Crews who build power lines and ropeways must get a thin pilot cord across a valley, river or road before they can pull the real rope. Walking it over is slow, and a helicopter is costly for one cord. They need a battery-powered multirotor drone that folds for transport, carries the end of the cord across the span and drops it on command.

The buyer sells stringing equipment to line contractors. Its customers carry the aircraft on a van shelf with winches and tools, set it up on rough ground and change batteries between spans. They already own chargers for 22.2 V lithium packs. Work is outdoors in dry weather, with dust, wind and strong sun. Contractors repair what they can themselves, so wearing and breakable items should be replaceable.

This is a middle-priced tool: cost matters, but a lost cord or aircraft costs more than a better part.

The maker is a small aircraft workshop with machining, cutting, printing and assembly of its own. It can buy mouldings, castings, sheet metal, composites, electronics and catalogue parts from outside.

| Need | Target or limit |
|---|---|
| Load on the cord | 5 kg |
| Cord loop | up to 5 mm thick, dropped on command at full load |
| Supply | 22.2 V |
| Mass with battery, without cord | at most 5 kg |
| Packed, battery and propellers fitted | at most 1,450 × 400 × 300 mm |
| Hover at full load | 12 min |
| Wind | up to Beaufort 6 |
| Radio control | 1 km |
| Unpacking | one person, no tools, 2 min |
| Hard landing without cord | 3 g |
| Volume | 150 a year |

# The design

**How many rotors fit the shelf**

I start with weight. I estimate 4.87 kg with the battery, so with 5 kg on the cord the aircraft weighs 9.87 kg, or 97 N. For gusts I want twice the hover thrust, at least for seconds.

Six rotors carry 16.1 N each in the hover and 30 N at the peak, which is 1.86 times, a little short of that. With 16-inch propellers (406 mm) and the rotors 437 mm from the centre, neighbours are also 437 mm apart, which leaves 31 mm between tips. Eight of the same propellers at that gap would need a radius of 437 / (2 sin 22.5°) = 571 mm, and two opposite arms with their discs would then span 1,548 mm. That is over the 1,450 mm limit. Four larger propellers would fit, but a four-rotor aircraft falls if one motor fails. With six I can unload the opposite rotor, and the other four carry 24.2 N each, within their short-term 30 N. At 0.57 N·m that is above the motors' rated 0.5, so the cord must be dropped at once; they then carry 11.9 N each. That should allow a landing, though the heading can no longer be steered on its own.

For 16.1 N, the ideal power through a 0.13 m² disc is 16.1^1.5 / √(2 × 1.225 × 0.13) = 114 W, so about 190 W at the shaft. At 4,770 rpm that is 0.38 N·m, and a 5008 motor of 360 rpm/V is rated at 0.5 N·m. At 30 N and 6,500 rpm the same sum gives about 0.7 N·m against a 0.78 N·m peak. The propeller sits directly on the motor, with no gearing.

**Folding flat, and locking open**

Open, the aircraft is about 1,160 mm wide. Arms that fold downwards would hang 375 mm below their hinges, too deep for a 300 mm package. Plug-in arms pack well, but can be lost or fitted in the wrong place. So two opposite arms stay fixed, and the other four swing 60° in the plane of the frame to lie beside them.

The pivots stand 62 mm from the centre. That is also the distance between neighbouring motors when folded, so 55 mm motors clear each other by 7 mm. With blades turned along the arms, the length is about 1,280 mm.

The arms lie between two 2 mm plates, 24 mm apart. Each swinging arm ends in a printed nylon sleeve on a 5.9 mm aluminium post. A clip 46 mm from the pivot holds the arm open, and another holds it folded. At 30 N the clip takes 30 × 375 / 46 = 245 N upwards, and the sleeve presses the bottom plate down with 215 N. A springy jaw alone would open under that, so solid shoulders beside the jaw pass the thrust to the top plate. The jaw only keeps the tube seated. A finger on the sleeve drops a square-faced button into the bottom plate and locks the open arm until someone presses it up from below.

**Laminate for plates and tubes**

I size the plates and tubes for woven carbon laminate of 500 MPa. The program lists it as phenolic laminate, which only stands for the carbon. Carbon conducts, so an insulating film lies between the bottom plate and the power board. The arm tube is 18 mm outside with a 1 mm wall, a section modulus of 215 mm³. At the clip's outer face the moment is 30 N × 319 mm = 9.6 N·m, so the stress is 45 MPa.

The tube's strength is ample, and stiffness matters more. With a modulus near 60 GPa the tube's bending lifts the tip about 3 mm at 30 N, and 1.5 mm in a loaded hover. Real phenolic tube, near 7 GPa, would let it rise at least 24 mm, so it is no substitute.

**Legs that get out of the way**

Standing, the aircraft is 462 mm high. The legs therefore fold 60° outwards and up, which brings the packed height to 273 mm. The skids with their foam sleeves set the width, 320 mm.

A 3 g landing puts 4.87 × 29.4 / 2 = 72 N on each leg. The skid stands 80 mm outside the hinge, so the ground tries to fold the leg with 5.7 N·m. A sprung aluminium bar in a notch of the leg's grip holds it. At a mean radius of 14.75 mm that is 387 N, or 36 MPa in the 12 × 4 mm bar across the 24 mm between its cheeks. The 16 mm leg tube sees about 28 MPa where it leaves the grip.

**Dropping a loaded cord**

A hook directly on a servo would have to hold 50 N × 17 mm = 0.85 N·m for the whole flight, above the 0.6 N·m rating of a standard servo. I hang the loop on a cross pin instead, held in a milled body on both sides of a 6 mm throat, so the servo only draws the pin.

With friction of 0.25 at both the cord and the bores, the pin needs 25 N. Through a 17 mm forked lever that is 0.49 N·m at the ends of its 42° swing. The pin moves 13 mm and ends 1.5 mm inside the near wall, which strips the loop off. The throat hangs under the frame's centre, so a load that hangs straight down does not tilt the aircraft.

**Power and wiring**

With a 10 Ah pack the aircraft would weigh 9.2 kg loaded and draw about 54 A in the hover, but 80% of that pack would last only 8 Ah / 54 A = 8.9 min. So the pack is six cells of 15 Ah, for which I allow 186 × 78 × 75 mm, half as much room again. It adds 0.66 kg, and the loaded hover draws 54 × (9.87 / 9.2)^1.5 = 60 A. The pack is strapped to a tray above the frame, with an anti-spark plug that also serves as the main switch. The distribution board feeds each arm through its own 40 A fuse, soldered behind the arm's socket. There is deliberately no main fuse, because it would drop the aircraft.

Each arm's leads run inside the tube, with a bow of slack at the pivot if the arm swings, and leave through a grommet beside the speed controller. The release servo has its own 5 V converter, so a stalled servo cannot pull down the flight controller. The satellite receiver and compass stand on a mast that lifts the top of their case 4 mm above the pack, about 155 mm from the nearest of the pack's leads.

**Making 150 a year**

Plates are routed from sheet, which needs no tooling and lets one program carry every hole. The sleeves, leg grips and skid tees have awkward shapes in hundreds a year, so they are sintered in nylon rather than moulded. That lets me print the catch finger as part of the sleeve. Clamps, mounts and the release's body and lever are milled aluminium, and posts are turned. The clips are milled from a UV-stabilised acetal, because they flex and stand in the sun. Motors, propellers, speed controllers, servo and electronics are bought.

Everything is built up on the bottom plate: release, leg mounts, posts, clips, boards and servo. The arms are finished on the bench, clamped or set on their posts, and plugged in. The legs follow, then the top plate, avionics, tray, propellers and pack. Propellers, legs and pack come off from outside. Changing an arm means lifting the top plate, with 30 screws, the tray and its posts. That gives a stiff closed frame, but whether contractors can do this repair themselves is still to be asked of the buyer.

**Against the brief**

- Load, 5 kg: the motors carry it by calculation, 0.38 N·m each against 0.5 rated. The printed root sleeves and the 2 mm top plate, which is slit right over the clips' outer shoulders, are to be tested before release at 45 N of thrust, the usual 1.5 times the peak in aircraft work, because an arm that gives way drops the aircraft and its load.
- Cord: a 5 mm loop fits the throat. The drop at full load is to be tested: it needs 0.49 N·m by calculation, and somewhat more as the pin tilts in its bore, against 0.6 rated and 1.8 at the servo's peak.
- Supply, 22.2 V: met, with six cells of 3.7 V.
- Mass: 4.87 kg by estimate, too near the limit to call met until it is weighed.
- Packed size: met, about 1,280 × 320 × 273 mm.
- Hover, 12 min: just reached by calculation. Using 80% of the pack gives 12 Ah / 60 A = 12 min with nothing to spare, so I don't call it met until it is proved in flight.
- Wind: there is 1.86 times the hover thrust for seconds, short of the twice I want; the drag of aircraft and cord at 13.8 m/s, the top of Beaufort 6, must be worked out before release, and control in gusts is to be tested.
- Radio, 1 km: to be tested.
- Unpacking: no tools needed; the 2 min is to be tested.
- Landing, 3 g: latch bar and leg tube hold by calculation; the laminate cheeks and skids and the printed tees and grips are to be tested at 72 N on each leg.
- Volume, 150 a year: the processes need little tooling, but it isn't shown that the workshop has the machine and assembly hours for three aircraft a week; these are to be added up.
- Cost: not costed; parts and labour must be priced before release.

The motors and frame are open to dust and rain, so this stays a dry-weather aircraft. Dry sites are dusty too, so the motors and the open boards are to be tested in dust before release. Strong sun is not settled either: the heat of pack and speed controllers in a loaded hover, and the ageing of the printed nylon, are to be checked.

design.py (build123d, millimetres) builds the pieces and their assembly, and ends with product, the parts list, where each made piece names the folder of its shop programs. Its other words: bodies: what moves as one, the first standing still; joins: how the copies of a body hold; joints: a tree, each at 0 in the pose drawn; after: joints that move first; holds_by: the pair that keeps a setting, or hand, or load; lifted: off the floor for this move; stops: copies that meet at the end of a range; loops: pins that close a linkage; followers: pushed along until they touch; springs: their two ends; cables: drawn only; order: each copy with the way it comes from, and how far; show: about six seconds of the product at work; along: threaded on before the wire is fixed; limbs: a latch, tab or flap that bends as part of its piece; carries: the load of its use; yearly: how many are made in a year; spec: the ratings, loads, sizes and flows of such a product; drives: what moves each axis; tools: tool points with their payload; balances: it walks, flies, swims or balances. Part 1 of 3:

FILE: design.py
"""Folding hexacopter for stringing pilot cords: two fixed and four swinging arms, folded for transport."""
import math

from build123d import *


# ---------------------------------------------------------------- layout
ROTOR_R = 437  # centre to rotor, arms open
PIVOT_R = 62  # centre to an arm's pivot
ARM_STEP = 60  # between open arms, and the swing of an arm
PLATE_T = 2
GAP = 24  # between the centre plates
M3_CLEAR = 3.2
SPLAY, LEG_L, LEG_FOLD = 18.5, 251.5, 60  # lean of a leg, hinge to skid, its swing
HINGE_X, HINGE_DROP = 109, 57  # leg hinge: from the centre, below the bottom plate
FOAM_D, FOAM_BORE, FOAM_L, FOAM_END = 30, 10, 88, 160
HINGE_Z = FOAM_D / 2 + LEG_L * math.cos(math.radians(SPLAY))
ARM_Z = HINGE_Z + HINGE_DROP + PLATE_T + GAP / 2
FLOOR, CEILING = -GAP / 2, GAP / 2  # heights from the arms' axes: the plates' inner faces
BELLY, ROOF = FLOOR - PLATE_T, CEILING + PLATE_T  # and their outer faces

# ---------------------------------------------------------------- centre plates
PLATE_R, LOBE_R, LOBE_TIP, LOBE_ROOT, CORNER_R = 117, 127, 31, 50, 2
OPENING = [(26, 26), (38, 44), (48, 45), (58, 37), (69, 16)]  # half of the opening on each side of the bridge
EAR, EAR_AT, EAR_HOLE_AT = (18, 24), (-65, 11), (-62, 12)  # it stands into the left opening
SPARE_X = 93.5  # a free pair of clamp holes over each fixed arm
BRIDGE_POSTS = [(0, 30), (0, -30)]  # a bright screw and a frame post at each end of the bridge
OVAL_Y, OVAL = 52, (42, 24)
LOBE_WINDOW_X, LOBE_WINDOW = 110, (14, 24)
GAUGE_Y, GAUGE_WINDOW, GAUGE_PITCH, GAUGE_HOLE = -90, (45, 13), 59, 2.7
SLIT_W = 1
OPEN_SLIT = [(38, -8), (55.5, -8), (55.5, 4.5)]  # from the pivot: along the arm, toward the clip's back
FOLDED_SLIT = [(36, -2), (59, -2), (59, 9)]
VENT_Y, VENT_PITCH, VENT, VENT_COUNT = -101, 5.6, (14, 3), 6

# ---------------------------------------------------------------- arms
TUBE_D, TUBE_WALL = 18, 1
TUBE_PAST = 22  # tube beyond the motor's axis
TUBE_START = 8  # a tube's root, beyond PIVOT_R
DOWEL_D, DOWEL_L, DOWEL_HOLE = 2, 4, 2.05  # one dowel clocks a tube to its root, one its motor to the tube
DOWEL_PRESS = 0.02  # the hole that holds a dowel is reamed so much under its size
BUSH_BORE, BUSH_L, BUSH_FLANGE = 14, 12, (22, 1)  # it lines a fixed tube's mouth
WIRE_HOLE_D, WIRE_HOLE_AT = 10, -90  # leads leave the tube here, from the motor's axis
GROMMET_D, GROMMET_BORE, GROMMET_LIP = 13, 8, 1
CLAMP_T, CLAMP_W, CLAMP_H, CLAMP_PITCH = 6, 34, 11.5, 26
CLAMP_X = (76.5, 122)
POST_D, PIVOT_HOLE, POST_CHAMFER = 5.9, 6, 0.3  # pivot post of an arm or leg
POST_TAP = (7.5, 9.5)  # depth of thread and of drill
SLEEVE_END, SLEEVE_W, SLEEVE_H, SLEEVE_EDGE, SLEEVE_BORE = 27, 23, 23.7, 5.5, 18.4
YOKE_BACK, YOKE_HEEL, YOKE_GAP, YOKE_BOSS_D = 9, 10, 12, 10  # the sleeve's open end round the pivot
MOUTH_AT, MOUTH_D, MOUTH_R = 5.5, 15, 1.5  # the rounded rim that keeps the leads off the tube's sawn edge
CATCH_L, CATCH_W, CATCH_T, CATCH_SLIT, CATCH_ROOT = 30, 7, 2.3, 0.6, (4, 3.5)  # the sleeve's springy finger
BUTTON_L, BUTTON_FLAT, BUTTON_DEPTH, CATCH_LIFT = 8, 3.5, 1.7, 5.5  # its button in the bottom plate; the angle that frees it
CATCH_WINDOW, CATCH_WINDOW_R, CATCH_PLAY = (14.5, 13.5), 1.5, 0.3  # with room for a fingertip
FOLDED_WINDOW = (CATCH_WINDOW[0], CATCH_W + 2 * CATCH_PLAY)  # its long edge lifts the folded arm's button by the ramp, clear of its far end
CATCH_Y = SLEEVE_W / 2 + CATCH_SLIT + CATCH_W  # the button's locking face
PRINTED_PIVOT, PRINTED_M3 = 6.2, 3.4  # holes in sintered nylon
CLIP_AT, CLIP_L, CLIP_BACK, CLIP_REACH = 46, 20, 18.5, 6
CLIP_SCREW_Y, CLIP_PITCH = 14.5, 10
CLIP_ROOF, CLIP_TAP = 2.5, 13  # how far the seat's roof follows the tube behind its crown; the thread from each end
JAW_W, JAW_SLIT, SHOULDER_REACH = 12, 1, 0.5  # the springy jaw, between two shoulders that bear the thrust
JAW_ROOT, JAW_LIP, JAW_PRELOAD, JAW_RELIEF, JAW_SLOT, JAW_LEAD = 11.5, 3, 0.12, (0.4, 1.1), 4.4, 0.6  # its relief is at root and tip

# ---------------------------------------------------------------- arm tips
MOUNT_X = 17  # motor clamps, each way from the motor's axis
MOTOR_PLATE, MOTOR_PLATE_R, MOTOR_PLATE_BORE = (42, 35), 4, 11
MOTOR_PCD = 25  # four M3 of a 55 mm outrunner
MOTOR_D, MOTOR_H, MOTOR_SHAFT, MOTOR_STUD = 55, 27, 4, 6
BASE_D, BASE_T, BASE_ARM, BASE_TUBE_D, BASE_TUBE_H = 33, 4, (48, 9), 15, 19
BEARING_D, BEARING_W = 9, 4  # 684ZZ
STATOR_D, STATOR_Z, STATOR_H, STATOR_TEETH = 49, 8.5, 8, 18
RING_Z, RING_H, RING_WALL, MAGNET, POLES = 5, 16, 1.3, (1.5, 5, 9), 24
BELL_HUB_D, BELL_WINDOWS = 20, 10
ESC, ESC_X = (40, 25, 9), -52  # 40 A speed controller, from the motor's axis
ESC_R, TIE_PITCH, TIE_W, TIE_T = 2, 21, 2.5, 1
TAPE = (36, 20, 1)
ESC_Z = -TUBE_D / 2 - TAPE[2] - ESC[2] / 2
HUB_D, HUB_H, PROP_PITCH = 22, 4.5, 12  # hub of a 4 mm shaft with two M3 at 12
PROP_BORE, CAP_D, CAP_T, CAP_CHAMFER, CAP_BORE = 4.05, 19, 2.5, 0.6, 4.2
EDGE_T = 0.3
BLADE = [  # radius, leading edge, trailing edge, thickness, blade angle, camber: 16 x 5.5 inch
    (8, 9.5, 9.5, 3.7, 0, 0), (24, 10, 10, 3.8, 5, 0.3), (40, 11.5, 15, 3.5, 15, 1), (56, 13, 21, 3.2, 19, 1.7), (72, 14, 24, 3, 17, 2),
    (88, 14.5, 24, 2.8, 14, 2), (104, 14.5, 22.5, 2.6, 12, 1.9), (120, 14, 20, 2.4, 10.5, 1.8), (136, 13.5, 17.5, 2.2, 9.5, 1.6),
    (152, 13, 15, 2, 8.5, 1.4), (168, 12, 12, 1.8, 7.5, 1.2), (184, 10.5, 9.5, 1.5, 7, 1), (195, 8.5, 8, 1.3, 6.5, 0.8), (203, 2.5, 7, 0.8, 6.5, 0.4)]
PARKED = (-5.5, -5, 2, -1, -2, -1)  # each propeller's angle to its arm

# ---------------------------------------------------------------- tray, pack and avionics
TRAY, TRAY_R = (192, 104), 5
TRAY_POST_D, TRAY_POST_L, TRAY_POSTS = 5, 40, (160, 48)
STUD_L = 12  # joins a tray post to the frame post under it
TRAY_WINDOW, TRAY_WINDOW_PITCH = (30, 40), 44
STRAP_X, STRAP_W, STRAP_T, STRAP_SLOT_Y, STRAP_SLOT = 37, 20, 1.5, 46, (24, 3)
PAD, PAD_WINDOW, TRAY_SINK = (146, 74, 2), (122, 54), 6  # the pad lies between the sunk screws
PACK, PACK_X, PACK_R = (186, 78, 75), -1, 4
PACK_WRAP, PACK_STEP = 164, 0.5  # the outer wrap ends short of the taped ends
TRAY_Z = ROOF + TRAY_POST_L
PACK_Z = TRAY_Z + PLATE_T + PAD[2]
PLUG, PLUG_PITCH, PLUG_NOSE = (26, 13, 22), 13, 8  # QS8
PLUG_AT, PLUG_WAY = (128, 48, 94), (-0.12, 0.76, -0.64)
BALANCE, BALANCE_AT, BALANCE_TURN = (18, 8, 5), (111, 38, 108), -15  # JST-XH, 7 pins
LEAD_D, WIRE_D = 6.4, 2.4  # 8 and 16 AWG silicone
DECK, DECK_X, DECK_R, DECK_SLOT = (74, 52), 13, 4, (26, 6)
DAMPER, DAMPERS = (12, 12, 3), (34, 36)
DECK_Z = ROOF + DAMPER[2]
MODULE_Z = DECK_Z + PLATE_T + TAPE[2]
CONTROLLER, POWER_UNIT, POWER_UNIT_X = (33, 45, 19), (27, 40, 10), 33
BAY, BEZEL, LID_SEAM = (25, 10), 0.8, 16.5  # the controller's bays for servo plugs, their rims, the height of its lid's seam
RECEIVER, RECEIVER_AT = (46, 24, 13), (-4, 84)
LAMP, LAMP_Y = (40, 24, 9), 86
CONVERTER, CONVERTER_Y, CONVERTER_HOLES = (44, 21, 1.6), -91.5, [(19, -7.5), (-19, 7.5)]
BOARD, BOARD_R, BOARD_HOLES, BOARD_NOTCH = (86, 66, 1.6), 3, (50, 57), 7.5  # notched for the bridge's posts
SPACER_D, SPACER_L, FILM_T, FILM_HOLE = 6, 4, 0.5, 7
BOARD_Z, CONVERTER_Z = FLOOR + FILM_T + SPACER_L, FLOOR + SPACER_L
XT60, XT60_PITCH, XT60_WALL, XT60_HOLE = (15.5, 8.2), 7.2, 0.85, 2.7  # XT60PW-F socket and XT60 plug of each arm
SOCKET_BACK, SOCKET_FRONT, SOCKET_NOSE, ARM_PLUG_L, SOCKET_X = 1.85, 7.65, 7.7, 16, 12.5  # from the socket's pins
FUSE, FUSE_Y = (10, 3, 3), -4.5  # each arm's fuse lies behind its socket, so far from the pins
MAST_AT, MAST_D, MAST_L = (7, 10), 4, 104  # from the middle of the two clip screws that hold its foot
FOOT_T, FOOT_R, FOOT_BOSS_D, FOOT_H, FOOT_SCREW_Z, MAST_HOLE = 3, 4, 11, 18, 12, 4.1
SEAT_D, SEAT_T, SEAT_BOSS_D, SEAT_H, SEAT_DEPTH, SEAT_BORE, SEAT_CHAMFER = 30, 2, 8, 12, 9, 4.1, 0.5
PUCK_D, PUCK_H = 55, 13

# ---------------------------------------------------------------- legs
LEG_D, SKID_D, SKID_L = 16, 12, 316
LEG_START, LEG_END, GRIP_BOLT, TEE_BOLT = 15, 6.5, 34, 32  # tube ends and cross bolts, from hinge and skid
LEG_MOUNT, LEG_MOUNT_X, LEG_MOUNT_SCREWS, LEG_MOUNT_BOLTS = (38, GAP, 10), 99, (30, 14), 18  # it reaches from clamp to clamp
GRIP_R, GRIP_W, GRIP_L, GRIP_EDGE, GRIP_BORE = 17, 23.4, 48, 6, 16.3
LATCH_ANGLE, LATCH_R, LATCH_LIFT, STOP_R = 52, 12.5, 5, 12.5  # LATCH_R: from the hinge to the seated latch's edge
LATCH_BAR, TENON_AT, TENON_W, TENON_SPAN = (12, 4, 23.8), 0.5, 8, 32  # the latch between the cheeks, and its tenons, which end in pegs
PIN_D, PIN_L, PIN_SLOT, NOTCH_W = 4, 44, 4.2, 4.4
TENON_R = [LATCH_R + TENON_AT + LATCH_BAR[1] / 2, LATCH_R + TENON_AT + TENON_W - LATCH_BAR[1] / 2]  # centres of a tenon's round edges
GROOVE_D, GROOVE_W, HOOK_Y = 3.2, 0.65, 19  # DIN 6799 3.2
CLIP_GROOVE = GAP / 2 + PLATE_T + 0.1  # the E-clips stand just outside the cheeks
PIN_GROOVES = (CLIP_GROOVE + GROOVE_W / 2, HOOK_Y)  # for the E-clip, for the spring's hook
CHEEK_EAR_R, CHEEK_WAIST, CHEEK_WINDOW = 6.5, [(-21, 30), (-17, -13), (-7, -17), (9, -3), (2, 26)], (-9, 30, 24, 8)
SPRING_D, SPRING_WIRE, SPRING_FREE = 5.5, 0.5, 22  # its hooks, 4.5 inside, pass over pin and peg; lengths are from wire to wire
PEG_AT, HOOK_SEAT = TENON_AT + PIN_D / 2, (GROOVE_D + SPRING_WIRE) / 2
SPRING_L = STOP_R + LATCH_R + PEG_AT + 2 * HOOK_SEAT
TEE_WALL, TEE_H, TEE_L, TEE_SPLIT, TEE_WEB, TEE_EAR, TEE_BOSS = 3, 42, 48, 0.5, 5.3, (15, 13), 11.5

# ---------------------------------------------------------------- line release
SERVO_CASE, SERVO_AX, SERVO_UP, SERVO_DOWN = (40, 20), 10, 9.5, 27.5  # standard-size servo
SERVO_EARS, SERVO_EAR_T, SERVO_PITCH = 54.5, 2.5, (49.5, 10)
SERVO_BOSS, SERVO_TOP = 13, 11.5
SPLINE_D, SPLINE_DEPTH, SPLINE_TEETH, SPLINE_TOP = 5.9, 0.3, 25, 15.5  # the usual 25T servo spline
SERVO_X = SERVO_AX - SERVO_CASE[0] / 2
RELEASE_X, RELEASE_TOP, RELEASE_RAIL, RELEASE_R, RELEASE_EDGE = (-39, 32), 17, 14, 2.5, 1  # the body, from the servo's shaft
RELEASE_POCKET, RELEASE_POCKET_R, RELEASE_SCREWS, RELEASE_TAP = (42, 21.4), 2.2, (-35, 27), (7, 8.5)
LUG_X, LUG_DROP, THROAT_X, THROAT_W, THROAT_ROOF = -13, 23, 22, 6, 8  # the throat takes a loop of cord up to 5
RELEASE_BORE, RELEASE_PIN_D, PIN_TIP, PIN_TAIL, PIN_NOSE = 5, 4.9, 24, 5, 0.5  # the pin, from its dowel
DRIVER_D, DRIVER_L, DRIVER_SUNK, DRIVER_SLOT = 2.5, 12, 2.1, 2.7  # the dowel by which the lever moves the pin
LEVER_R, LEVER_TURN, LEVER_W, LEVER_T, LEVER_SOCKET, FORK_W, FORK_R = 17, 42, 11, 6, 6, 2.6, 16
LEVER_Z, PIN_Z = SERVO_TOP + 0.5, (SERVO_EAR_T + SERVO_TOP) / 2
STROKE = 2 * LEVER_R * math.tan(math.radians(LEVER_TURN / 2))

LOW = (Align.CENTER, Align.CENTER, Align.MIN)
HIGH = (Align.CENTER, Align.CENTER, Align.MAX)
OVER = Rot(180, 0, 0)


def polar(radius, angle):
    return radius * math.cos(math.radians(angle)), radius * math.sin(math.radians(angle))


def corners(size):
    return [(i * size[0] / 2, j * size[1] / 2) for i in (1, -1) for j in (1, -1)]


def flat(place):
    return place.position.X, place.position.Y


# Arms count from +x, anticlockwise. Places are measured from the middle of the frame.
ARMS, FIXED, SWING = range(6), (0, 3), (1, 2, 4, 5)
OPENS = {1: 1, 2: -1, 4: 1, 5: -1}  # the sense in which an arm opens
ROOT = [Pos(*polar(PIVOT_R, k * ARM_STEP)) * Rot(0, 0, 180 * (k in (2, 3, 4))) for k in ARMS]
OPEN = {k: ROOT[k] * Rot(0, 0, OPENS[k] * ARM_STEP) for k in SWING}
CLIPS = [ROOT[k] * Pos(CLIP_AT, 0) * Rot(0, 0, 180 * (OPENS[k] > 0)) for k in SWING] + [OPEN[k] * Pos(CLIP_AT, 0) * Rot(0, 0, 180 * (OPENS[k] < 0)) for k in SWING]
FOOT_CLIP = 5  # the mast's foot shares this clip's screws
CLIP_HOLES = [flat(c * Pos(s * CLIP_PITCH / 2, CLIP_SCREW_Y)) for c in CLIPS for s in (-1, 1)]
ROOT_HOLES, RIM_HOLES = (corners((2 * x, CLAMP_PITCH)) for x in CLAMP_X)
PIVOT_HOLES = [flat(ROOT[k]) for k in SWING]
POST_HOLES = corners(TRAY_POSTS) + BRIDGE_POSTS
FRAME_HOLES = CLIP_HOLES + ROOT_HOLES + RIM_HOLES + PIVOT_HOLES + POST_HOLES
SLITS = [[flat(at * Pos(u, v * side)) for u, v in line] for k in SWING for at, line, side in ((OPEN[k], OPEN_SLIT, OPENS[k]), (ROOT[k], FOLDED_SLIT, -OPENS[k]))]
CATCH_WINDOWS = [OPEN[k] * Pos(CATCH_L + CATCH_WINDOW_R - CATCH_WINDOW[0] / 2, OPENS[k] * (CATCH_WINDOW[1] / 2 - CATCH_Y - CATCH_PLAY)) for k in SWING]
FOLDED_WINDOWS = [ROOT[k] * Pos(CATCH_L - BUTTON_L - CATCH_WINDOW_R + FOLDED_WINDOW[0] / 2, OPENS[k] * (CATCH_W / 2 - CATCH_Y)) for k in SWING]
GAUGE_HOLES = [(s * GAUGE_PITCH / 2, GAUGE_Y) for s in (1, -1)]
LEG_HOLES = [(s * LEG_MOUNT_X + x, y) for s in (1, -1) for x, y in corners(LEG_MOUNT_SCREWS)]
SPACER_HOLES = corners(BOARD_HOLES) + [(x, CONVERTER_Y + y) for x, y in CONVERTER_HOLES]
BOARD_LEVELS = 4 * [BOARD_Z] + 2 * [CONVERTER_Z]
RELEASE_HOLES = [(x - THROAT_X, 0) for x in RELEASE_SCREWS]  # the throat hangs under the centre of mass
MOUNT_HOLES = corners((2 * MOUNT_X, CLAMP_PITCH))
MOTOR_HOLES = [polar(MOTOR_PCD / 2, 45 + 90 * k) for k in range(4)]
PROP_HOLES = [(s * PROP_PITCH / 2, 0) for s in (1, -1)]
CHEEK_BOLTS = [(LEG_MOUNT_X - HINGE_X + s * LEG_MOUNT_BOLTS / 2, HINGE_DROP - LEG_MOUNT[2] / 2) for s in (1, -1)]
STOP_AT = polar(-STOP_R, LATCH_ANGLE)
SERVO_HOLES = [(SERVO_X + x, y) for x, y in corners(SERVO_PITCH)]
PLUG_PLACE = Plane(PLUG_AT, x_dir=Vector(1, 0, 0).cross(Vector(PLUG_WAY)), z_dir=PLUG_WAY).location
BALANCE_PLACE = Pos(*BALANCE_AT) * Rot(0, 0, BALANCE_TURN)
# On the distribution board
PACK_PADS, PACK_HOLE, PACK_TIE, PACK_TIE_PITCH = [(18, 12.5), (30, 21)], 5, (38.5, 18), 2 * LEAD_D + M3_CLEAR  # plus, minus; a tie holds their leads down
TIE_HOLES = [(PACK_TIE[0], PACK_TIE[1] + s * PACK_TIE_PITCH / 2) for s in (1, -1)]
SOCKETS = [Rot(0, 0, turn) * Pos(x, side / 2 - SOCKET_FRONT) for turn, x, side in (  # each faces along its own y
    (-90, 0, BOARD[0]), (0, SOCKET_X, BOARD[1]), (0, -SOCKET_X, BOARD[1]), (90, 0, BOARD[0]), (180, SOCKET_X, BOARD[1]), (180, -SOCKET_X, BOARD[1]))]
AUX_PLUGS = {"power unit": (37, -18), "converter": (-37, -18), "gauge": (27, -18), "lamp": (-37, 18)}


def plate_outline():
    root = math.sqrt(PLATE_R ** 2 - (LOBE_ROOT / 2) ** 2)
    with BuildSketch() as outline:
        Circle(PLATE_R)
        with PolarLocations(0, len(ARMS)):
            Polygon((root, -LOBE_ROOT / 2), (LOBE_R, -LOBE_TIP / 2), (LOBE_R, LOBE_TIP / 2), (root, LOBE_ROOT / 2), align=None)
        fillet(outline.vertices(), CORNER_R)
    return outline.sketch


def side_opening():
    with BuildSketch() as opening:
        Polygon(*[(x, -y) for x, y in OPENING], *OPENING[::-1], align=None)
        fillet(opening.vertices(), 2 * CORNER_R)
    return opening.sketch


def make_top_plate():
    outline, opening = plate_outline(), side_opening()
    with BuildPart() as plate:
        with BuildSketch() as face:
            add(outline)
            with PolarLocations(0, 2):
                add(opening, mode=Mode.SUBTRACT)
            with Locations(EAR_AT):
                Rectangle(*EAR)
            fillet([v for v in face.vertices() if v.X < 0 and abs(abs(v.Y - EAR_AT[1]) - EAR[1] / 2) < 0.01 and abs(v.X - EAR_AT[0]) < EAR[0]], 1.5)
            with GridLocations(0, 2 * OVAL_Y, 1, 2):
                SlotOverall(*OVAL, mode=Mode.SUBTRACT)
            with GridLocations(2 * LOBE_WINDOW_X, 0, 2, 1):
                RectangleRounded(*LOBE_WINDOW, CORNER_R, mode=Mode.SUBTRACT)
            with Locations((0, GAUGE_Y)):
                RectangleRounded(*GAUGE_WINDOW, 1.2, mode=Mode.SUBTRACT)
            for slit in SLITS:  # they free a springy corner over each clip
                for a, b in zip(slit, slit[1:]):
                    SlotCenterPoint(((a[0] + b[0]) / 2, (a[1] + b[1]) / 2), b, SLIT_W, mode=Mode.SUBTRACT)
        extrude(amount=PLATE_T)
        with Locations(*FRAME_HOLES, *corners((2 * SPARE_X, CLAMP_PITCH)), EAR_HOLE_AT):
            Hole(M3_CLEAR / 2)
        with Locations(*GAUGE_HOLES):
            Hole(GAUGE_HOLE / 2)
    return plate.part


def make_bottom_plate():
    outline = plate_outline()
    with BuildPart() as plate:
        with BuildSketch():
            add(outline)
            with GridLocations(0, 2 * OVAL_Y, 1, 2):
                SlotOverall(*OVAL, mode=Mode.SUBTRACT)
            with Locations((0, VENT_Y)), GridLocations(VENT_PITCH, 0, VENT_COUNT, 1):
                SlotOverall(*VENT, rotation=90, mode=Mode.SUBTRACT)
            with Locations(*CATCH_WINDOWS):
                RectangleRounded(*CATCH_WINDOW, CATCH_WINDOW_R, mode=Mode.SUBTRACT)
            with Locations(*FOLDED_WINDOWS):
                RectangleRounded(*FOLDED_WINDOW, CATCH_WINDOW_R, mode=Mode.SUBTRACT)
        extrude(amount=PLATE_T)
        with Locations(*FRAME_HOLES, *LEG_HOLES, *SPACER_HOLES, *RELEASE_HOLES):
            Hole(M3_CLEAR / 2)
    return plate.part


def make_battery_tray():
    with BuildPart() as tray:
        with BuildSketch():
            RectangleRounded(*TRAY, TRAY_R)
            with GridLocations(2 * STRAP_X, 2 * STRAP_SLOT_Y, 2, 2):
                SlotOverall(*STRAP_SLOT, mode=Mode.SUBTRACT)
            with GridLocations(TRAY_WINDOW_PITCH, 0, 3, 1):
                RectangleRounded(*TRAY_WINDOW, TRAY_R, mode=Mode.SUBTRACT)
        extrude(amount=PLATE_T)
        with Locations(*[(x, y, PLATE_T) for x, y in corners(TRAY_POSTS)]):
            CounterSinkHole(M3_CLEAR / 2, TRAY_SINK / 2, counter_sink_angle=90)
    return tray.part


def make_avionics_deck():
    with BuildPart() as deck:
        with BuildSketch():
            RectangleRounded(*DECK, DECK_R)
            with Locations((CONTROLLER[0] / 2 - DECK_X, 0)):
                SlotOverall(*DECK_SLOT, rotation=90, mode=Mode.SUBTRACT)  # lightening slot
        extrude(amount=PLATE_T)
    return deck.part


def make_motor_plate():
    with BuildPart() as plate:
        with BuildSketch():
            RectangleRounded(*MOTOR_PLATE, MOTOR_PLATE_R)
            Circle(MOTOR_PLATE_BORE / 2, mode=Mode.SUBTRACT)
        extrude(amount=PLATE_T)
        with Locations(*MOUNT_HOLES, *MOTOR_HOLES):
            Hole(M3_CLEAR / 2)
    return plate.part


def make_leg_cheek():
    left, right = (LEG_MOUNT_X - HINGE_X + s * LEG_MOUNT[0] / 2 for s in (-1, 1))
    shoulder = HINGE_DROP - LEG_MOUNT[2]
    with BuildPart() as cheek:
        with BuildSketch() as outline:
            Polygon((right, shoulder), (right, HINGE_DROP), (left, HINGE_DROP), (left, shoulder), *CHEEK_WAIST, align=None)
            fillet(outline.vertices(), 3)
            ear = polar(TENON_R[1] + LATCH_LIFT, LATCH_ANGLE)
            SlotCenterPoint((ear[0] / 2, ear[1] / 2), ear, 2 * CHEEK_EAR_R)
            SlotCenterPoint(polar((sum(TENON_R) + LATCH_LIFT) / 2, LATCH_ANGLE), ear, PIN_SLOT, mode=Mode.SUBTRACT)
            with Locations(CHEEK_WINDOW[:2]):
                SlotOverall(*CHEEK_WINDOW[2:], rotation=90, mode=Mode.SUBTRACT)
        extrude(amount=PLATE_T)
        with Locations((0, 0), *CHEEK_BOLTS):
            Hole(M3_CLEAR / 2)
        with Locations(STOP_AT):
            Hole(PIN_SLOT / 2)
    return cheek.part


def tube(diameter, start, end, wall=TUBE_WALL, across=(), below=(), above=()):
    """A tube along x; holes (place, diameter) along z, through both walls, the lower or the upper one."""
    with BuildPart() as stock:
        with BuildSketch(Plane.YZ.offset(start)):
            Circle(diameter / 2)
            if wall:
                Circle(diameter / 2 - wall, mode=Mode.SUBTRACT)
        extrude(amount=end - start)
        for x, d in across:
            with Locations((x, 0)):
                Hole(d / 2)
        for holes, side in ((below, HIGH), (above, LOW)):
            for x, d in holes:
                with Locations((x, 0)):
                    Cylinder(d / 2, diameter, align=side, mode=Mode.SUBTRACT)
    return stock.part


ARM_L = ROTOR_R - PIVOT_R
DOWELS_AT = (CLAMP_X[0] - PIVOT_R, ARM_L + MOUNT_X)  # in the root clamp or sleeve, and in the outer motor clamp


def make_arm_tube():
    return tube(TUBE_D, TUBE_START, ARM_L + TUBE_PAST, below=[(ARM_L + WIRE_HOLE_AT, WIRE_HOLE_D)], above=[(x, DOWEL_HOLE) for x in DOWELS_AT])


def make_leg_tube():
    return tube(LEG_D, LEG_START, LEG_L - LEG_END, across=[(GRIP_BOLT, M3_CLEAR), (LEG_L - TEE_BOLT, M3_CLEAR)])


def make_skid():
    return tube(SKID_D, -SKID_L / 2, SKID_L / 2)


def make_foam_sleeve():
    return tube(FOAM_D, 0, FOAM_L, wall=(FOAM_D - FOAM_BORE) / 2)


def make_mast():
    return tube(MAST_D, 0, MAST_L, wall=0)


# ================================================================ arm fittings
def clamp_half(hole, dowel=0):
    with BuildPart() as half:
        with BuildSketch(Plane.YZ):
            with Locations((0, GAP / 2 - CLAMP_H / 2)):
                Rectangle(CLAMP_W, CLAMP_H)
            Circle(TUBE_D / 2, mode=Mode.SUBTRACT)
        extrude(amount=CLAMP_T / 2, both=True)
        with GridLocations(0, CLAMP_PITCH, 1, 2):
            Hole(hole / 2)
        if dowel:
            Hole(dowel / 2)
    return half.part


def make_clamp_saddle():
    return clamp_half(3, DOWEL_D - DOWEL_PRESS)  # M3 through


def make_clamp_cap():
    return clamp_half(M3_CLEAR)


def clip_profile():
    """The tube comes in from -y, lifts the lip, and stops in the round seat. The lip is drawn into the tube by its preload."""
    r = TUBE_D / 2
    roof, lip = math.sqrt(r ** 2 - CLIP_ROOF ** 2), math.sqrt(r ** 2 - JAW_LIP ** 2) - JAW_PRELOAD
    slot, end = roof - JAW_SLOT, JAW_ROOT - JAW_SLOT / 2
    with BuildSketch(Plane.YZ) as profile:
        with BuildLine():
            Polyline((-JAW_LIP, lip), (-CLIP_REACH, r + JAW_LEAD), (-CLIP_REACH, CEILING), (CLIP_BACK, CEILING),
                     (CLIP_BACK, FLOOR), (-CLIP_REACH, FLOOR), (-CLIP_REACH, -r - JAW_LEAD), (-JAW_LIP, -r), (0, -r))
            seat = ThreePointArc((0, -r), (r, 0), (math.sqrt(r ** 2 - slot ** 2), slot))
            Line(seat @ 1, (end, slot))
            ThreePointArc((end, slot), (JAW_ROOT, roof - JAW_SLOT / 2), (end, roof))
            Line((end, roof), (CLIP_ROOF, roof))
            RadiusArc((CLIP_ROOF, roof), (0, r), -r)
            TangentArc((0, r), (-JAW_LIP, lip), tangent=(-1, 0))
        make_face()
    return profile.sketch


def make_arm_clip():
    """Two shoulders lie against the top plate and pass the thrust to it. Only the tapered jaw between them has the lip, and bends."""
    profile, side = clip_profile(), JAW_W / 2 + JAW_SLIT
    with BuildPart() as clip:
        extrude(profile, amount=CLIP_L / 2, both=True)
        with BuildSketch(Plane.YZ):
            Polygon((JAW_ROOT, CEILING - JAW_RELIEF[0]), (JAW_ROOT, CEILING), (-CLIP_REACH, CEILING), (-CLIP_REACH, CEILING - JAW_RELIEF[1]), align=None)
        extrude(amount=side, both=True, mode=Mode.SUBTRACT)
        with BuildSketch(Plane.XY.offset(CEILING)):
            for s in (1, -1):
                with Locations((s * (side - JAW_SLIT / 2), 0)):
                    SlotCenterToCenter(2 * (JAW_ROOT - JAW_SLOT / 2), JAW_SLIT, rotation=90)
                with Locations((s * (JAW_W + CLIP_L) / 2, -SHOULDER_REACH)):
                    Rectangle(CLIP_L, CLIP_REACH, align=(Align.CENTER, Align.MAX))
        extrude(amount=-JAW_SLOT, mode=Mode.SUBTRACT)
        with Locations((0, CLIP_SCREW_Y)), GridLocations(CLIP_PITCH, 0, 2, 1):
            Hole(3 / 2)  # M3 from both ends
    return clip.part


def make_root_sleeve():
    """The arm opens toward +y, where its leads pass the pivot's boss. The finger's button drops into the bottom plate:
    its ramp lets the arm open, and its square face locks the open arm, against the sleeve's flank, until it is pressed up."""
    w, h, edge, inner = SLEEVE_W / 2, SLEEVE_H / 2, SLEEVE_EDGE, CATCH_W - CATCH_Y
    with BuildPart() as sleeve:
        with BuildSketch(Plane.YZ.offset(-YOKE_BACK)) as section:
            Rectangle(SLEEVE_W, SLEEVE_H)
            chamfer([v for v in section.vertices() if v.X > 0 or v.Y > 0], edge)
        extrude(amount=YOKE_BACK + SLEEVE_END)
        with BuildSketch():
            Polygon((SLEEVE_END, -w), (SLEEVE_END, w), (0, w), (-YOKE_BACK, YOKE_HEEL / 2), (-YOKE_BACK, -YOKE_HEEL / 2), (0, -w), align=None)
        extrude(amount=h, both=True, mode=Mode.INTERSECT)
        with Locations((MOUTH_AT, 0)):
            Box(SLEEVE_W, SLEEVE_W, YOKE_GAP, align=(Align.MAX, Align.CENTER, Align.CENTER), mode=Mode.SUBTRACT)
        with BuildSketch() as bore:
            flare = MOUTH_D / 2 + MOUTH_R
            Polygon((MOUTH_AT - MOUTH_R, 0), (SLEEVE_END, 0), (SLEEVE_END, SLEEVE_BORE / 2 + 0.5), (SLEEVE_END - 0.5, SLEEVE_BORE / 2), (TUBE_START, SLEEVE_BORE / 2),
                    (TUBE_START, MOUTH_D / 2), (MOUTH_AT, MOUTH_D / 2), (MOUTH_AT, flare + 0.2), (MOUTH_AT - MOUTH_R, flare + 0.2), align=None)
            fillet(bore.vertices().sort_by_distance((MOUTH_AT, MOUTH_D / 2, 0))[0], MOUTH_R)
        revolve(axis=Axis.X, mode=Mode.SUBTRACT)
        Cylinder(YOKE_BOSS_D / 2, SLEEVE_H)
        with Locations((0, -CATCH_Y, -h)):
            Box(CATCH_ROOT[0], CATCH_Y - YOKE_BOSS_D / 2, CATCH_ROOT[1], align=(Align.MAX, Align.MIN, Align.MIN))
            Box(CATCH_L, CATCH_W, CATCH_T, align=Align.MIN)
        with BuildSketch(Plane.YZ.offset(CATCH_L - BUTTON_L)):
            Polygon((inner, -h), (-CATCH_Y, -h), (-CATCH_Y, FLOOR - BUTTON_DEPTH), (BUTTON_FLAT - CATCH_Y, FLOOR - BUTTON_DEPTH), align=None)
        extrude(amount=BUTTON_L)
        with Locations((0, 0, h)):
            CounterSinkHole(PIVOT_HOLE / 2, PIVOT_HOLE / 2 + 0.5, counter_sink_angle=90)
        with Locations(OVER * Pos(0, 0, h)):
            CounterSinkHole(PIVOT_HOLE / 2, PIVOT_HOLE / 2 + 0.5, counter_sink_angle=90)
        with Locations((DOWELS_AT[0], 0)):
            Cylinder(DOWEL_HOLE / 2, h, align=LOW, mode=Mode.SUBTRACT)
    return sleeve.part


def make_mirrored_sleeve():
    return mirror(make_root_sleeve(), Plane.XZ)


def post(diameter, length):
    """A round post along z, M3 in both ends."""
    with BuildPart() as rod:
        Cylinder(diameter / 2, length, align=LOW)
        chamfer(rod.edges().filter_by(GeomType.CIRCLE), POST_CHAMFER)
        for end in (Pos(0, 0, length), Rot(180, 0, 0)):
            with Locations(end):
                tapped(*POST_TAP)
    return rod.part


def tapped(thread, drill):
    """A blind M3, with the tap drill's hole below it."""
    Hole(3 / 2, thread)
    Hole(2.5 / 2, drill)


def make_pivot_post():
    return post(POST_D, GAP)


def make_tray_post():
    return post(TRAY_POST_D, TRAY_POST_L)


# ================================================================ bought: propellers
def blade_section(row, hand):
    """A cambered aerofoil, thickest at three tenths of its chord. hand: 1 turns anticlockwise."""
    radius, lead, trail, thick, angle, camber = row
    shape = [(0, 0), (0.04, 0.45), (0.14, 0.85), (0.3, 1), (0.55, 0.85), (0.8, 0.45), (1, 0)]

    def skin(side):
        ahead = [(lead - t * (lead + trail), 4 * camber * t * (1 - t) + side * (EDGE_T + (thick - EDGE_T) * h) / 2) for t, h in shape]
        return [(hand * y, HUB_H / 2 + y * math.tan(math.radians(angle)) + z) for y, z in ahead]

    back, belly = skin(1), skin(-1)
    with BuildSketch(Plane.YZ.offset(radius)) as section:
        with BuildLine():
            Spline(*back)
            Line(back[-1], belly[-1])
            Spline(*belly[::-1])
            Line(belly[0], back[0])
        make_face()
    return section.sketch


def propeller(hand):
    sections = [blade_section(row, hand) for row in BLADE]
    with BuildPart() as blade:
        loft(sections)
    with BuildPart() as whole:
        Cylinder(HUB_D / 2, HUB_H, rotation=(0, 0, 90), align=LOW)
        with PolarLocations(0, 2):
            add(blade.part)
        Hole(PROP_BORE / 2)
        with Locations(*PROP_HOLES):
            Hole(M3_CLEAR / 2)
    return whole.part


def make_propeller_ccw():
    return propeller(1)


def make_propeller_cw():
    return propeller(-1)


def make_propeller_cap():
    with BuildPart() as cap:
        Cylinder(CAP_D / 2, CAP_T, align=LOW)
        chamfer(cap.edges().group_by(Axis.Z)[-1], CAP_CHAMFER)
        Hole(CAP_BORE / 2)
        with Locations(*PROP_HOLES):
            Hole(M3_CLEAR / 2)
    return cap.part


# ================================================================ legs
def make_leg_mount():
    with BuildPart() as mount:
        Box(*LEG_MOUNT, align=HIGH)
        with Locations(*corners(LEG_MOUNT_SCREWS)):
            Hole(3 / 2)  # M3 through
        with Locations(Plane.XZ), Locations((0, -LEG_MOUNT[2] / 2)), GridLocations(LEG_MOUNT_BOLTS, 0, 2, 1):
            Hole(M3_CLEAR / 2)
    return mount.part


def make_leg_grip():
    """The leg hangs along -z. The latch drops into one notch with the leg down, into the other with it folded."""
    notch = LATCH_ANGLE - SPLAY
    play = math.degrees((NOTCH_W - PIN_D) / 2 / STOP_R)
    track = CenterArc((0, 0), STOP_R, notch + 180 - LEG_FOLD + play, LEG_FOLD - 2 * play)
    with BuildPart() as grip:
        with BuildSketch():
            RectangleRounded(GRIP_W, GRIP_W, GRIP_EDGE)
        extrude(amount=-GRIP_L)
        Cylinder(GRIP_R, GRIP_W, rotation=(90, 0, 0))
        with BuildSketch(Plane.XZ):
            for angle in (notch, notch - LEG_FOLD):
                with Locations(polar(LATCH_R - 0.3, angle)):
                    Rectangle(GRIP_R, NOTCH_W, rotation=angle, align=(Align.MIN, Align.CENTER))
            SlotArc(track, NOTCH_W)  # its ends meet the stop pin
            Circle(PRINTED_PIVOT / 2)
        extrude(amount=GRIP_W, both=True, mode=Mode.SUBTRACT)
        with Locations((0, 0, -LEG_START)):
            Cylinder(GRIP_BORE / 2, GRIP_L, align=HIGH, mode=Mode.SUBTRACT)
        chamfer(grip.faces().sort_by(Axis.Z)[0].inner_wires()[0].edges(), 0.6)
        with Locations(Plane.YZ), Locations((0, -GRIP_BOLT)):
            Hole(PRINTED_M3 / 2)
    return grip.part


def groove(x, z):
    """The ring that a groove takes out of a pin at (x, 0)."""
    with BuildPart() as ring:
        with BuildSketch(Plane.XY.offset(z)), Locations((x, 0)):
            Circle(PIN_D)
            Circle(GROOVE_D / 2, mode=Mode.SUBTRACT)
        extrude(amount=GROOVE_W / 2, both=True)
    return ring.part


def make_latch_bar():
    """x is the way in which it lifts, from its locking edge; its tenons run in the cheeks' slots, and its pegs take the springs' hooks."""
    grooves = [groove(PEG_AT, s * HOOK_Y) for s in (1, -1)]
    with BuildPart() as bar:
        Box(*LATCH_BAR, align=(Align.MIN, Align.CENTER, Align.CENTER))
        with BuildSketch(), Locations((TENON_AT + TENON_W / 2, 0)):
            SlotOverall(TENON_W, LATCH_BAR[1])
        extrude(amount=TENON_SPAN / 2, both=True)
        with Locations((PEG_AT, 0)):
            Cylinder(PIN_D / 2, PIN_L)
        add(grooves, mode=Mode.SUBTRACT)
    return bar.part


def make_stop_pin():
    grooves = [groove(0, s * z) for z in PIN_GROOVES for s in (1, -1)]
    with BuildPart() as pin:
        Cylinder(PIN_D / 2, PIN_L)
        chamfer(pin.edges().filter_by(GeomType.CIRCLE), POST_CHAMFER)
        add(grooves, mode=Mode.SUBTRACT)
    return pin.part


def make_latch_spring():
    with BuildPart() as spring:
        Cylinder(SPRING_D / 2, SPRING_L, align=LOW)
        Hole(SPRING_D / 2 - SPRING_WIRE)
    return spring.part


def make_tee_half():
    """The skid lies along y, the leg rises along z; two halves are bolted together across x."""
    with BuildPart() as tee:
        Cylinder(LEG_D / 2 + TEE_WALL, TEE_H, rotation=(0, 0, 180), align=LOW)
        Cylinder(SKID_D / 2 + TEE_WALL, TEE_L, rotation=(90, 0, 180))
        with BuildSketch(Plane.YZ) as web:
            Polygon((-TEE_L / 2 + 1, 1), (TEE_L / 2 - 1, 1), (TEE_EAR[0] + 4, TEE_EAR[1] + 4), (0, TEE_BOLT), (-TEE_EAR[0] - 4, TEE_EAR[1] + 4), align=None)
            fillet(web.vertices().group_by(Axis.Y)[1], 4)
        extrude(amount=TEE_WEB)
        with BuildSketch(Plane.YZ):
            with Locations((0, TEE_BOLT)):
                Circle(4)
        extrude(amount=TEE_BOSS)
        split(bisect_by=Plane.YZ.offset(TEE_SPLIT))
        Cylinder(SKID_D / 2, TEE_L, rotation=(90, 0, 180), mode=Mode.SUBTRACT)
        with Locations((0, 0, LEG_END)):
            Cylinder(LEG_D / 2, TEE_H, rotation=(0, 0, 180), align=LOW, mode=Mode.SUBTRACT)
        with Locations(Plane.YZ), Locations(TEE_EAR, (-TEE_EAR[0], TEE_EAR[1]), (0, TEE_BOLT)):
            Hole(PRINTED_M3 / 2)
    return tee.part


# ================================================================ mast
FOOT_HOLES = [(s * CLIP_PITCH / 2, 0) for s in (1, -1)]
MAST_XY = (-MAST_AT[0], MAST_AT[1])


def make_mast_foot():
    with BuildPart() as foot:
        with BuildSketch() as flange:
            left, back, right = MAST_XY[0] - FOOT_BOSS_D / 2 - 0.5, MAST_XY[1] + FOOT_BOSS_D / 2 + 0.5, CLIP_PITCH / 2 + FOOT_R
            Polygon((right, -FOOT_R), (right, FOOT_R), (MAST_XY[0] + FOOT_BOSS_D / 2, back), (left, back), (left, -FOOT_R), align=None)
            fillet(flange.vertices(), FOOT_R)
        extrude(amount=FOOT_T)
        with Locations(MAST_XY):
            Cylinder(FOOT_BOSS_D / 2, FOOT_H, align=LOW)
        with Locations((*MAST_XY, FOOT_H)):
            Hole(MAST_HOLE / 2, FOOT_H - FOOT_T)
        with Locations(*FOOT_HOLES):
            Hole(M3_CLEAR / 2)
        with BuildSketch(Plane.XZ.offset(-MAST_XY[1])):
            with Locations((MAST_XY[0], FOOT_SCREW_Z)):
                Circle(3 / 2)  # M3 for the set screw
        extrude(amount=-FOOT_BOSS_D, mode=Mode.SUBTRACT)
    return foot.part


def make_puck_seat():
    with BuildPart() as seat:
        Cylinder(SEAT_D / 2, SEAT_T, align=HIGH)
        Cylinder(SEAT_BOSS_D / 2, SEAT_H, align=HIGH)
        chamfer(seat.edges().group_by(Axis.Z)[0], SEAT_CHAMFER)
        with Locations(Pos(0, 0, -SEAT_H) * Rot(180, 0, 0)):
            Hole(SEAT_BORE / 2, SEAT_DEPTH)
    return seat.part


# ================================================================ line release
def release_outline():
    (left, right), near, far = RELEASE_X, THROAT_X - THROAT_W / 2, THROAT_X + THROAT_W / 2
    with BuildSketch() as outline:
        Polygon((right, RELEASE_TOP), (left, RELEASE_TOP), (left, -RELEASE_RAIL), (LUG_X, -RELEASE_RAIL), (LUG_X, -LUG_DROP),
                (near, -LUG_DROP), (near, -THROAT_ROOF), (far, -THROAT_ROOF), (far, -LUG_DROP), (right, -LUG_DROP), align=None)
        fillet(outline.vertices(), RELEASE_R)
    return outline.sketch


def make_release_body():
    """In the servo's coordinates: its shaft along z, y up. The pin crosses the throat and lies in the body on both sides, so the servo bears none of the line's pull;
    drawn back, it ends inside the near wall, which strips the loop off."""
    outline = release_outline()
    with BuildPart() as body:
        with BuildSketch(Plane.XY.offset(SERVO_EAR_T)):
            add(outline)
        extrude(amount=SERVO_TOP - SERVO_EAR_T)
        fillet(body.faces().filter_by(Axis.Z).edges(), RELEASE_EDGE)  # no edge cuts the cord
        with BuildSketch(), Locations((SERVO_X, 0)):
            RectangleRounded(*RELEASE_POCKET, RELEASE_POCKET_R)
        extrude(amount=SERVO_TOP, mode=Mode.SUBTRACT)
        with BuildSketch(Plane.XY.offset(SERVO_TOP)), Locations((0, -LEVER_R)):
            SlotCenterToCenter(STROKE, DRIVER_SLOT)  # its ends stop the pin
        extrude(amount=PIN_Z - SERVO_TOP, mode=Mode.SUBTRACT)
        with Locations(Plane.YZ), Locations((-LEVER_R, PIN_Z)):
            Hole(RELEASE_BORE / 2)
        with Locations(*SERVO_HOLES):
            Hole(3 / 2)  # M3 through
        with Locations(*[Pos(x, RELEASE_TOP, PIN_Z) * Rot(-90, 0, 0) for x in RELEASE_SCREWS]):
            tapped(*RELEASE_TAP)
    return body.part


def make_release_pin():
    with BuildPart() as pin:
        with Locations((0, 0, -PIN_TAIL)):
            Cylinder(RELEASE_PIN_D / 2, PIN_TAIL + PIN_TIP, align=LOW)
        chamfer(pin.edges().filter_by(GeomType.CIRCLE), PIN_NOSE)
        with Locations(Plane.YZ):
            Hole((DRIVER_D - DOWEL_PRESS) / 2)
    return pin.part


def spline(diameter):
    """The corners of the servo's serration."""
    return [polar(diameter / 2 - SPLINE_DEPTH * (k % 2), 180 * k / SPLINE_TEETH) for k in range(2 * SPLINE_TEETH)]


def make_release_lever():
    """Its fork, toward -y, takes the pin's dowel."""
    with BuildPart() as lever:
        with BuildSketch():
            SlotCenterPoint((0, -FORK_R / 2), (0, 0), LEVER_W)
            SlotCenterPoint((0, -FORK_R - LEVER_W / 2), (0, -FORK_R), FORK_W, mode=Mode.SUBTRACT)
        extrude(amount=LEVER_T)
        with BuildSketch():
            Polygon(*spline(LEVER_SOCKET), align=None)
        extrude(amount=SPLINE_TOP - LEVER_Z, mode=Mode.SUBTRACT)
        Hole(M3_CLEAR / 2)
    return lever.part


# ================================================================ pads and the distribution board
def pad(size, window=None):
    with BuildPart() as foam:
        with BuildSketch():
            RectangleRounded(*size[:2], CORNER_R)
            if window:
                RectangleRounded(*window, TRAY_R, mode=Mode.SUBTRACT)
        extrude(amount=size[2])
    return foam.part


def make_battery_pad():
    return pad(PAD, PAD_WINDOW)


def make_damper():
    return pad(DAMPER)


def make_tape_pad():
    return pad(TAPE)


def board_outline():
    with BuildSketch() as outline:
        RectangleRounded(*BOARD[:2], BOARD_R)
        for x, y in BRIDGE_POSTS:
            SlotCenterPoint((x, 1.5 * y), (x, y), BOARD_NOTCH, mode=Mode.SUBTRACT)
    return outline.sketch


def make_distribution_board():
    outline = board_outline()
    with BuildPart() as board:
        extrude(outline, amount=BOARD[2])
        with Locations(*corners(BOARD_HOLES), *TIE_HOLES):
            Hole(M3_CLEAR / 2)
        with Locations(*SOCKETS), GridLocations(XT60_PITCH, 0, 2, 1):
            Hole(XT60_HOLE / 2)
        with Locations(*PACK_PADS):
            Hole(PACK_HOLE / 2)
    return board.part


def make_insulating_film():
    outline = board_outline()
    with BuildPart() as film:
        extrude(outline, amount=FILM_T)
        with Locations(*corners(BOARD_HOLES)):
            Hole(M3_CLEAR / 2)
        with Locations(RELEASE_HOLES[1]):
            Hole(FILM_HOLE / 2)
    return film.part


# ================================================================ bought: the outrunner motor
def make_motor_base():
    with BuildPart() as base:
        with BuildSketch():
            Circle(BASE_D / 2)
            with PolarLocations(0, 2, angular_range=180):
                RectangleRounded(*BASE_ARM, 2)
        extrude(amount=BASE_T)
        Cylinder(BASE_TUBE_D / 2, BASE_TUBE_H, align=LOW)
        Hole(BEARING_D / 2 - 1)
        for z, depth in ((BEARING_W + 1.5, BEARING_W + 1.5), (BASE_TUBE_H, BEARING_W)):
            with Locations((0, 0, z)):
                Cylinder(BEARING_D / 2, depth, align=HIGH, mode=Mode.SUBTRACT)
        with Locations(*MOTOR_HOLES):
            Hole(3 / 2)
    return base.part


def make_motor_bearing():
    with BuildPart() as bearing:
        Cylinder(BEARING_D / 2, BEARING_W, align=LOW)
        Hole(MOTOR_SHAFT / 2 + 0.02)
    return bearing.part


def make_motor_stator():
    with BuildPart() as stator:
        with Locations((0, 0, STATOR_Z + STATOR_H / 2)):
            Cylinder(STATOR_D / 2 - 10, STATOR_H)
            with PolarLocations(STATOR_D / 2 - 6, STATOR_TEETH):
                Box(8.6, 4.4, STATOR_H + 4)  # a wound tooth
            with PolarLocations(STATOR_D / 2 - 1.1, STATOR_TEETH):
                Box(1.6, 6.6, STATOR_H)  # its tip
        Hole(BASE_TUBE_D / 2)
    return stator.part


def make_motor_ring():
    with BuildPart() as ring:
        with BuildSketch(Plane.XY.offset(RING_Z)):
            Circle(MOTOR_D / 2)
            Circle(MOTOR_D / 2 - RING_WALL, mode=Mode.SUBTRACT)
        extrude(amount=RING_H)
        chamfer(ring.edges().group_by(Axis.Z)[-1].sort_by(SortBy.RADIUS)[-1], 0.9)
        with Locations((0, 0, STATOR_Z + STATOR_H / 2)), PolarLocations(MOTOR_D / 2 - RING_WALL - MAGNET[0] / 2 + 0.05, POLES):
            Box(*MAGNET)
    return ring.part


def make_motor_bell():
    r, hub, rim, shaft = MOTOR_D / 2 - RING_WALL, BELL_HUB_D / 2, BASE_TUBE_H, MOTOR_SHAFT / 2
    with BuildPart() as bell:
        with BuildSketch(Plane.XZ):
            Polygon((0, 0.3), (3, 0.3), (3, 1.3), (shaft, 1.3), (shaft, rim + 0.2), (3, rim + 0.2), (3, rim + 1), (hub, rim + 1), (hub + 2, rim + 3.5), (r - 1.5, rim + 1.5), (r - 1.5, rim), (r, rim),
                    (r, rim + 2), (r - 1, rim + 3.2), (hub + 1, MOTOR_H - 1), (hub, MOTOR_H), (shaft, MOTOR_H), (shaft, MOTOR_H + MOTOR_STUD - 0.4), (shaft - 0.4, MOTOR_H + MOTOR_STUD), (0, MOTOR_H + MOTOR_STUD), align=None)
        revolve(axis=Axis.Z)
        with BuildSketch(Plane.XY.offset(rim)) as windows:
            with PolarLocations(0, BELL_WINDOWS, 180 / BELL_WINDOWS):
                Polygon((hub + 4, -2), (r - 2.5, -5), (r - 2.5, 5), (hub + 4, 2), align=None)
            fillet(windows.vertices(), 1.2)
        extrude(amount=MOTOR_H, mode=Mode.SUBTRACT)
        with Locations(*[(x, y, MOTOR_H) for x, y in PROP_HOLES]):
            Hole(3 / 2, 6.5)
    return bell.part

# ================================================================ bought: electrics
def case(size, radius, edge=0.8):
    with BuildPart() as block:
        with BuildSketch():
            RectangleRounded(*size[:2], radius)
        extrude(amount=size[2])
        chamfer(block.edges().group_by(Axis.Z)[-1], edge)
    return block.part


def make_speed_controller():
    with BuildPart() as esc:
        with BuildSketch(Plane.YZ):
            RectangleRounded(*ESC[1:], ESC_R)
        extrude(amount=ESC[0] / 2, both=True)
        with BuildSketch(Plane.XY.offset(-ESC[2] / 2)), GridLocations(0, 4, 1, 4):
            Rectangle(TIE_PITCH - 2 * TIE_W, 1.6)  # cooling grooves
        extrude(amount=1.5, mode=Mode.SUBTRACT)
    return esc.part


def wrapped(rounds, more=0):
    """What a taut band encloses round these circles (x, y, radius), listed anticlockwise."""
    touches = []
    for (x0, y0, r0), (x1, y1, r1) in zip(rounds, rounds[1:] + rounds[:1]):
        out = math.degrees(math.atan2(y1 - y0, x1 - x0) - math.acos((r0 - r1) / math.hypot(x1 - x0, y1 - y0)))
        touches.append([Vector(x, y) + Vector(*polar(r + more, out)) for x, y, r in ((x0, y0, r0), (x1, y1, r1))])
    with BuildSketch() as inside:
        with BuildLine():
            for (a, b), (c, _) in zip(touches, touches[1:] + touches[:1]):
                Line(a, b)
                TangentArc(b, c, tangent=b - a)
        make_face()
    return inside.sketch


def make_cable_tie():
    y, z = ESC[1] / 2 - ESC_R, ESC[2] / 2 - ESC_R
    rounds = [(0, 0, TUBE_D / 2), (-y, ESC_Z + z, ESC_R), (-y, ESC_Z - z, ESC_R), (y, ESC_Z - z, ESC_R), (y, ESC_Z + z, ESC_R)]
    band = wrapped(rounds, TIE_T) - wrapped(rounds)
    with BuildPart() as tie:
        with BuildSketch(Plane.YZ):
            add(band)
        extrude(amount=TIE_W / 2, both=True)
        with Locations((0, y - 2, ESC_Z - ESC[2] / 2 - TIE_T / 2)):
            Box(4.7, 5, 3.6, align=HIGH)
    return tie.part


def make_lead_tie():
    with BuildPart() as tie:
        with BuildSketch(Plane.YZ), Locations((0, (BOARD[2] + LEAD_D) / 2)):
            RectangleRounded(PACK_TIE_PITCH + TIE_T, BOARD[2] + LEAD_D + 2 * TIE_T, TIE_T + 0.3)
            RectangleRounded(PACK_TIE_PITCH - TIE_T, BOARD[2] + LEAD_D, 0.3, mode=Mode.SUBTRACT)
        extrude(amount=TIE_W / 2, both=True)
        with Locations((0, 0, BOARD[2] + LEAD_D + TIE_T / 2)):
            Box(4.7, 5, 3.6, align=LOW)
    return tie.part


def make_tube_bush():
    with BuildPart() as bush:
        Cylinder(TUBE_D / 2 - TUBE_WALL, BUSH_L - BUSH_FLANGE[1], align=LOW)
        Cylinder(BUSH_FLANGE[0] / 2, BUSH_FLANGE[1], align=HIGH)
        with Locations(OVER * Pos(0, 0, BUSH_FLANGE[1])):
            CounterSinkHole(BUSH_BORE / 2, BUSH_BORE / 2 + 0.5, counter_sink_angle=90)
    return bush.part


def xt60_section(y, inset=0):
    """Across the plug, at that distance from the socket's pins. Its key is on the minus side, +x."""
    with BuildSketch(Plane.XZ.offset(-y)) as section:
        with Locations((0, XT60[1] / 2)):
            Rectangle(XT60[0] - 2 * inset, XT60[1] - 2 * inset)
        chamfer(section.vertices().group_by(Axis.X)[-1], 2.5 - inset / 2)
    return section.sketch


def make_arm_socket():
    shell, nose = xt60_section(SOCKET_FRONT), xt60_section(SOCKET_FRONT, XT60_WALL)
    with BuildPart() as socket:
        extrude(shell, amount=SOCKET_BACK + SOCKET_FRONT)
        extrude(nose, amount=-SOCKET_NOSE)
        with GridLocations(XT60_PITCH, 0, 2, 1):
            Cylinder(XT60_HOLE / 2 - 0.1, BOARD[2] + 1, align=HIGH)
    return socket.part


def make_arm_plug():
    shell, room = xt60_section(SOCKET_FRONT), xt60_section(SOCKET_FRONT, XT60_WALL + 0.01)
    with BuildPart() as plug:
        extrude(shell, amount=-ARM_PLUG_L)
        extrude(room, amount=-SOCKET_NOSE - 0.3, mode=Mode.SUBTRACT)
        with Locations(*[(0, SOCKET_FRONT + ARM_PLUG_L - 4, z) for z in (0, XT60[1])]):
            Box(XT60[0] / 2, 5, 1, mode=Mode.SUBTRACT)  # finger grips
    return plug.part


def make_arm_fuse():
    with BuildPart() as fuse:
        Box(FUSE[0], FUSE[1] - 0.4, FUSE[2] - 0.2, align=LOW)
        with GridLocations(FUSE[0] - 2, 0, 2, 1):
            Box(2, FUSE[1], FUSE[2], align=LOW)  # end caps
    return fuse.part


def make_grommet():
    """As it sits in the tube's lower wall."""
    outer, inner = TUBE_D / 2, TUBE_D / 2 - TUBE_WALL
    with BuildPart() as grommet:
        with BuildSketch(Plane.YZ):
            for radius in (outer + GROMMET_LIP, inner):
                Circle(radius)
                Circle(radius - GROMMET_LIP, mode=Mode.SUBTRACT)
        extrude(amount=GROMMET_D, both=True)
        Cylinder(WIRE_HOLE_D / 2, TUBE_D, align=HIGH)
        Cylinder(outer + GROMMET_LIP, 2 * GROMMET_D, rotation=(0, -90, 0), mode=Mode.INTERSECT)
        Cylinder(inner - GROMMET_LIP, 2 * GROMMET_D, rotation=(0, -90, 0), mode=Mode.SUBTRACT)
        Cylinder(GROMMET_D / 2, TUBE_D, align=HIGH, mode=Mode.INTERSECT)
        Hole(GROMMET_BORE / 2)
    return grommet.part


def make_battery():
    with BuildPart() as pack:
        with Locations((0, 0, PACK_STEP)):
            Box(PACK[0], PACK[1] - 2 * PACK_STEP, PACK[2] - 2 * PACK_STEP, align=LOW)
        fillet(pack.edges(), PACK_R - PACK_STEP)
        with BuildSketch(Plane.YZ), Locations((0, PACK[2] / 2)):
            RectangleRounded(*PACK[1:], PACK_R)
        extrude(amount=PACK_WRAP / 2, both=True)
    return pack.part


def lead(diameter, points, ways):
    with BuildPart() as wire:
        with BuildLine() as path:
            Spline(*points, tangents=ways)
        with BuildSketch(Plane(points[0], z_dir=ways[0])):
            Circle(diameter / 2)
        sweep(path=path.line)
    return wire.part


def make_pack_lead(pole):
    """pole: 1 plus, -1 minus."""
    end = PACK_X + PACK[0] / 2
    return lead(LEAD_D, [(end, -22 + 2 * (1 - pole), 90 + 10 * pole), (end + 14 - 3 * (1 - pole), -12, 92 + 10 * pole), (127 + 4 * pole, 22, 103 + 7 * pole),
                         (PLUG_PLACE * Pos(pole * PLUG_PITCH / 2, 0)).position], [(1, 0, 0), PLUG_WAY])


def make_balance_lead():
    return lead(4, [(PACK_X + PACK[0] / 2, 8, 110), (104, 17, 109), (BALANCE_PLACE * Pos(0, -BALANCE[1] / 2)).position], [(1, 0, 0), (*polar(1, 90 + BALANCE_TURN), 0)])


def make_strap():
    """From the tray's underside: up through both slots and over the pack, doubled on its near side."""
    top, slot = PACK_Z - TRAY_Z + PACK[2], STRAP_SLOT_Y - STRAP_SLOT[1] / 2
    reach = (PACK[1] / 2 - PACK_R, top - PACK_R)
    lean = math.degrees(math.atan2(slot - PACK[1] / 2, reach[1] - PLATE_T))
    x, y = polar(PACK_R, lean)
    with BuildPart() as strap:
        with BuildSketch(Plane.YZ) as loop:
            with BuildLine():
                Polyline((0, 0), (slot, 0), (slot, PLATE_T), (reach[0] + x, reach[1] + y))
                RadiusArc((reach[0] + x, reach[1] + y), (reach[0], top), -PACK_R)
                Line((reach[0], top), (0, top))
                mirror(about=Plane.YZ)
            bundle = make_face()
            offset(amount=STRAP_T)
            with Locations(Pos(-reach[0] - x, reach[1] + y) * Rot(0, 0, -lean)):
                Rectangle(2 * STRAP_T + 0.5, 28, align=(Align.MAX, Align.MAX))  # the hook end, laid back
            add(bundle, mode=Mode.SUBTRACT)
        extrude(amount=STRAP_W / 2, both=True)
    return strap.part


def make_pack_plug():
    with BuildPart() as plug:
        with BuildSketch() as section:
            Rectangle(*PLUG[:2])
            chamfer(section.vertices().group_by(Axis.X)[0], 3)  # the key
        extrude(amount=PLUG[2])
        with Locations((0, 0, PLUG[2])):
            Box(PLUG[0] - 5, PLUG[1] - 2.98, PLUG_NOSE, align=LOW)
        with Locations((0, 0, 6)), GridLocations(0, PLUG[1], 1, 2):
            Box(PLUG[0] - 8, 1.2, 7, mode=Mode.SUBTRACT)  # finger grips
    return plug.part


def make_craft_plug():
    with BuildPart() as plug:
        with BuildSketch() as section:
            Rectangle(*PLUG[:2])
            chamfer(section.vertices().group_by(Axis.X)[0], 3)
        extrude(amount=PLUG[2])
        Box(PLUG[0] - 5, PLUG[1] - 3, PLUG_NOSE, align=LOW, mode=Mode.SUBTRACT)
    return plug.part
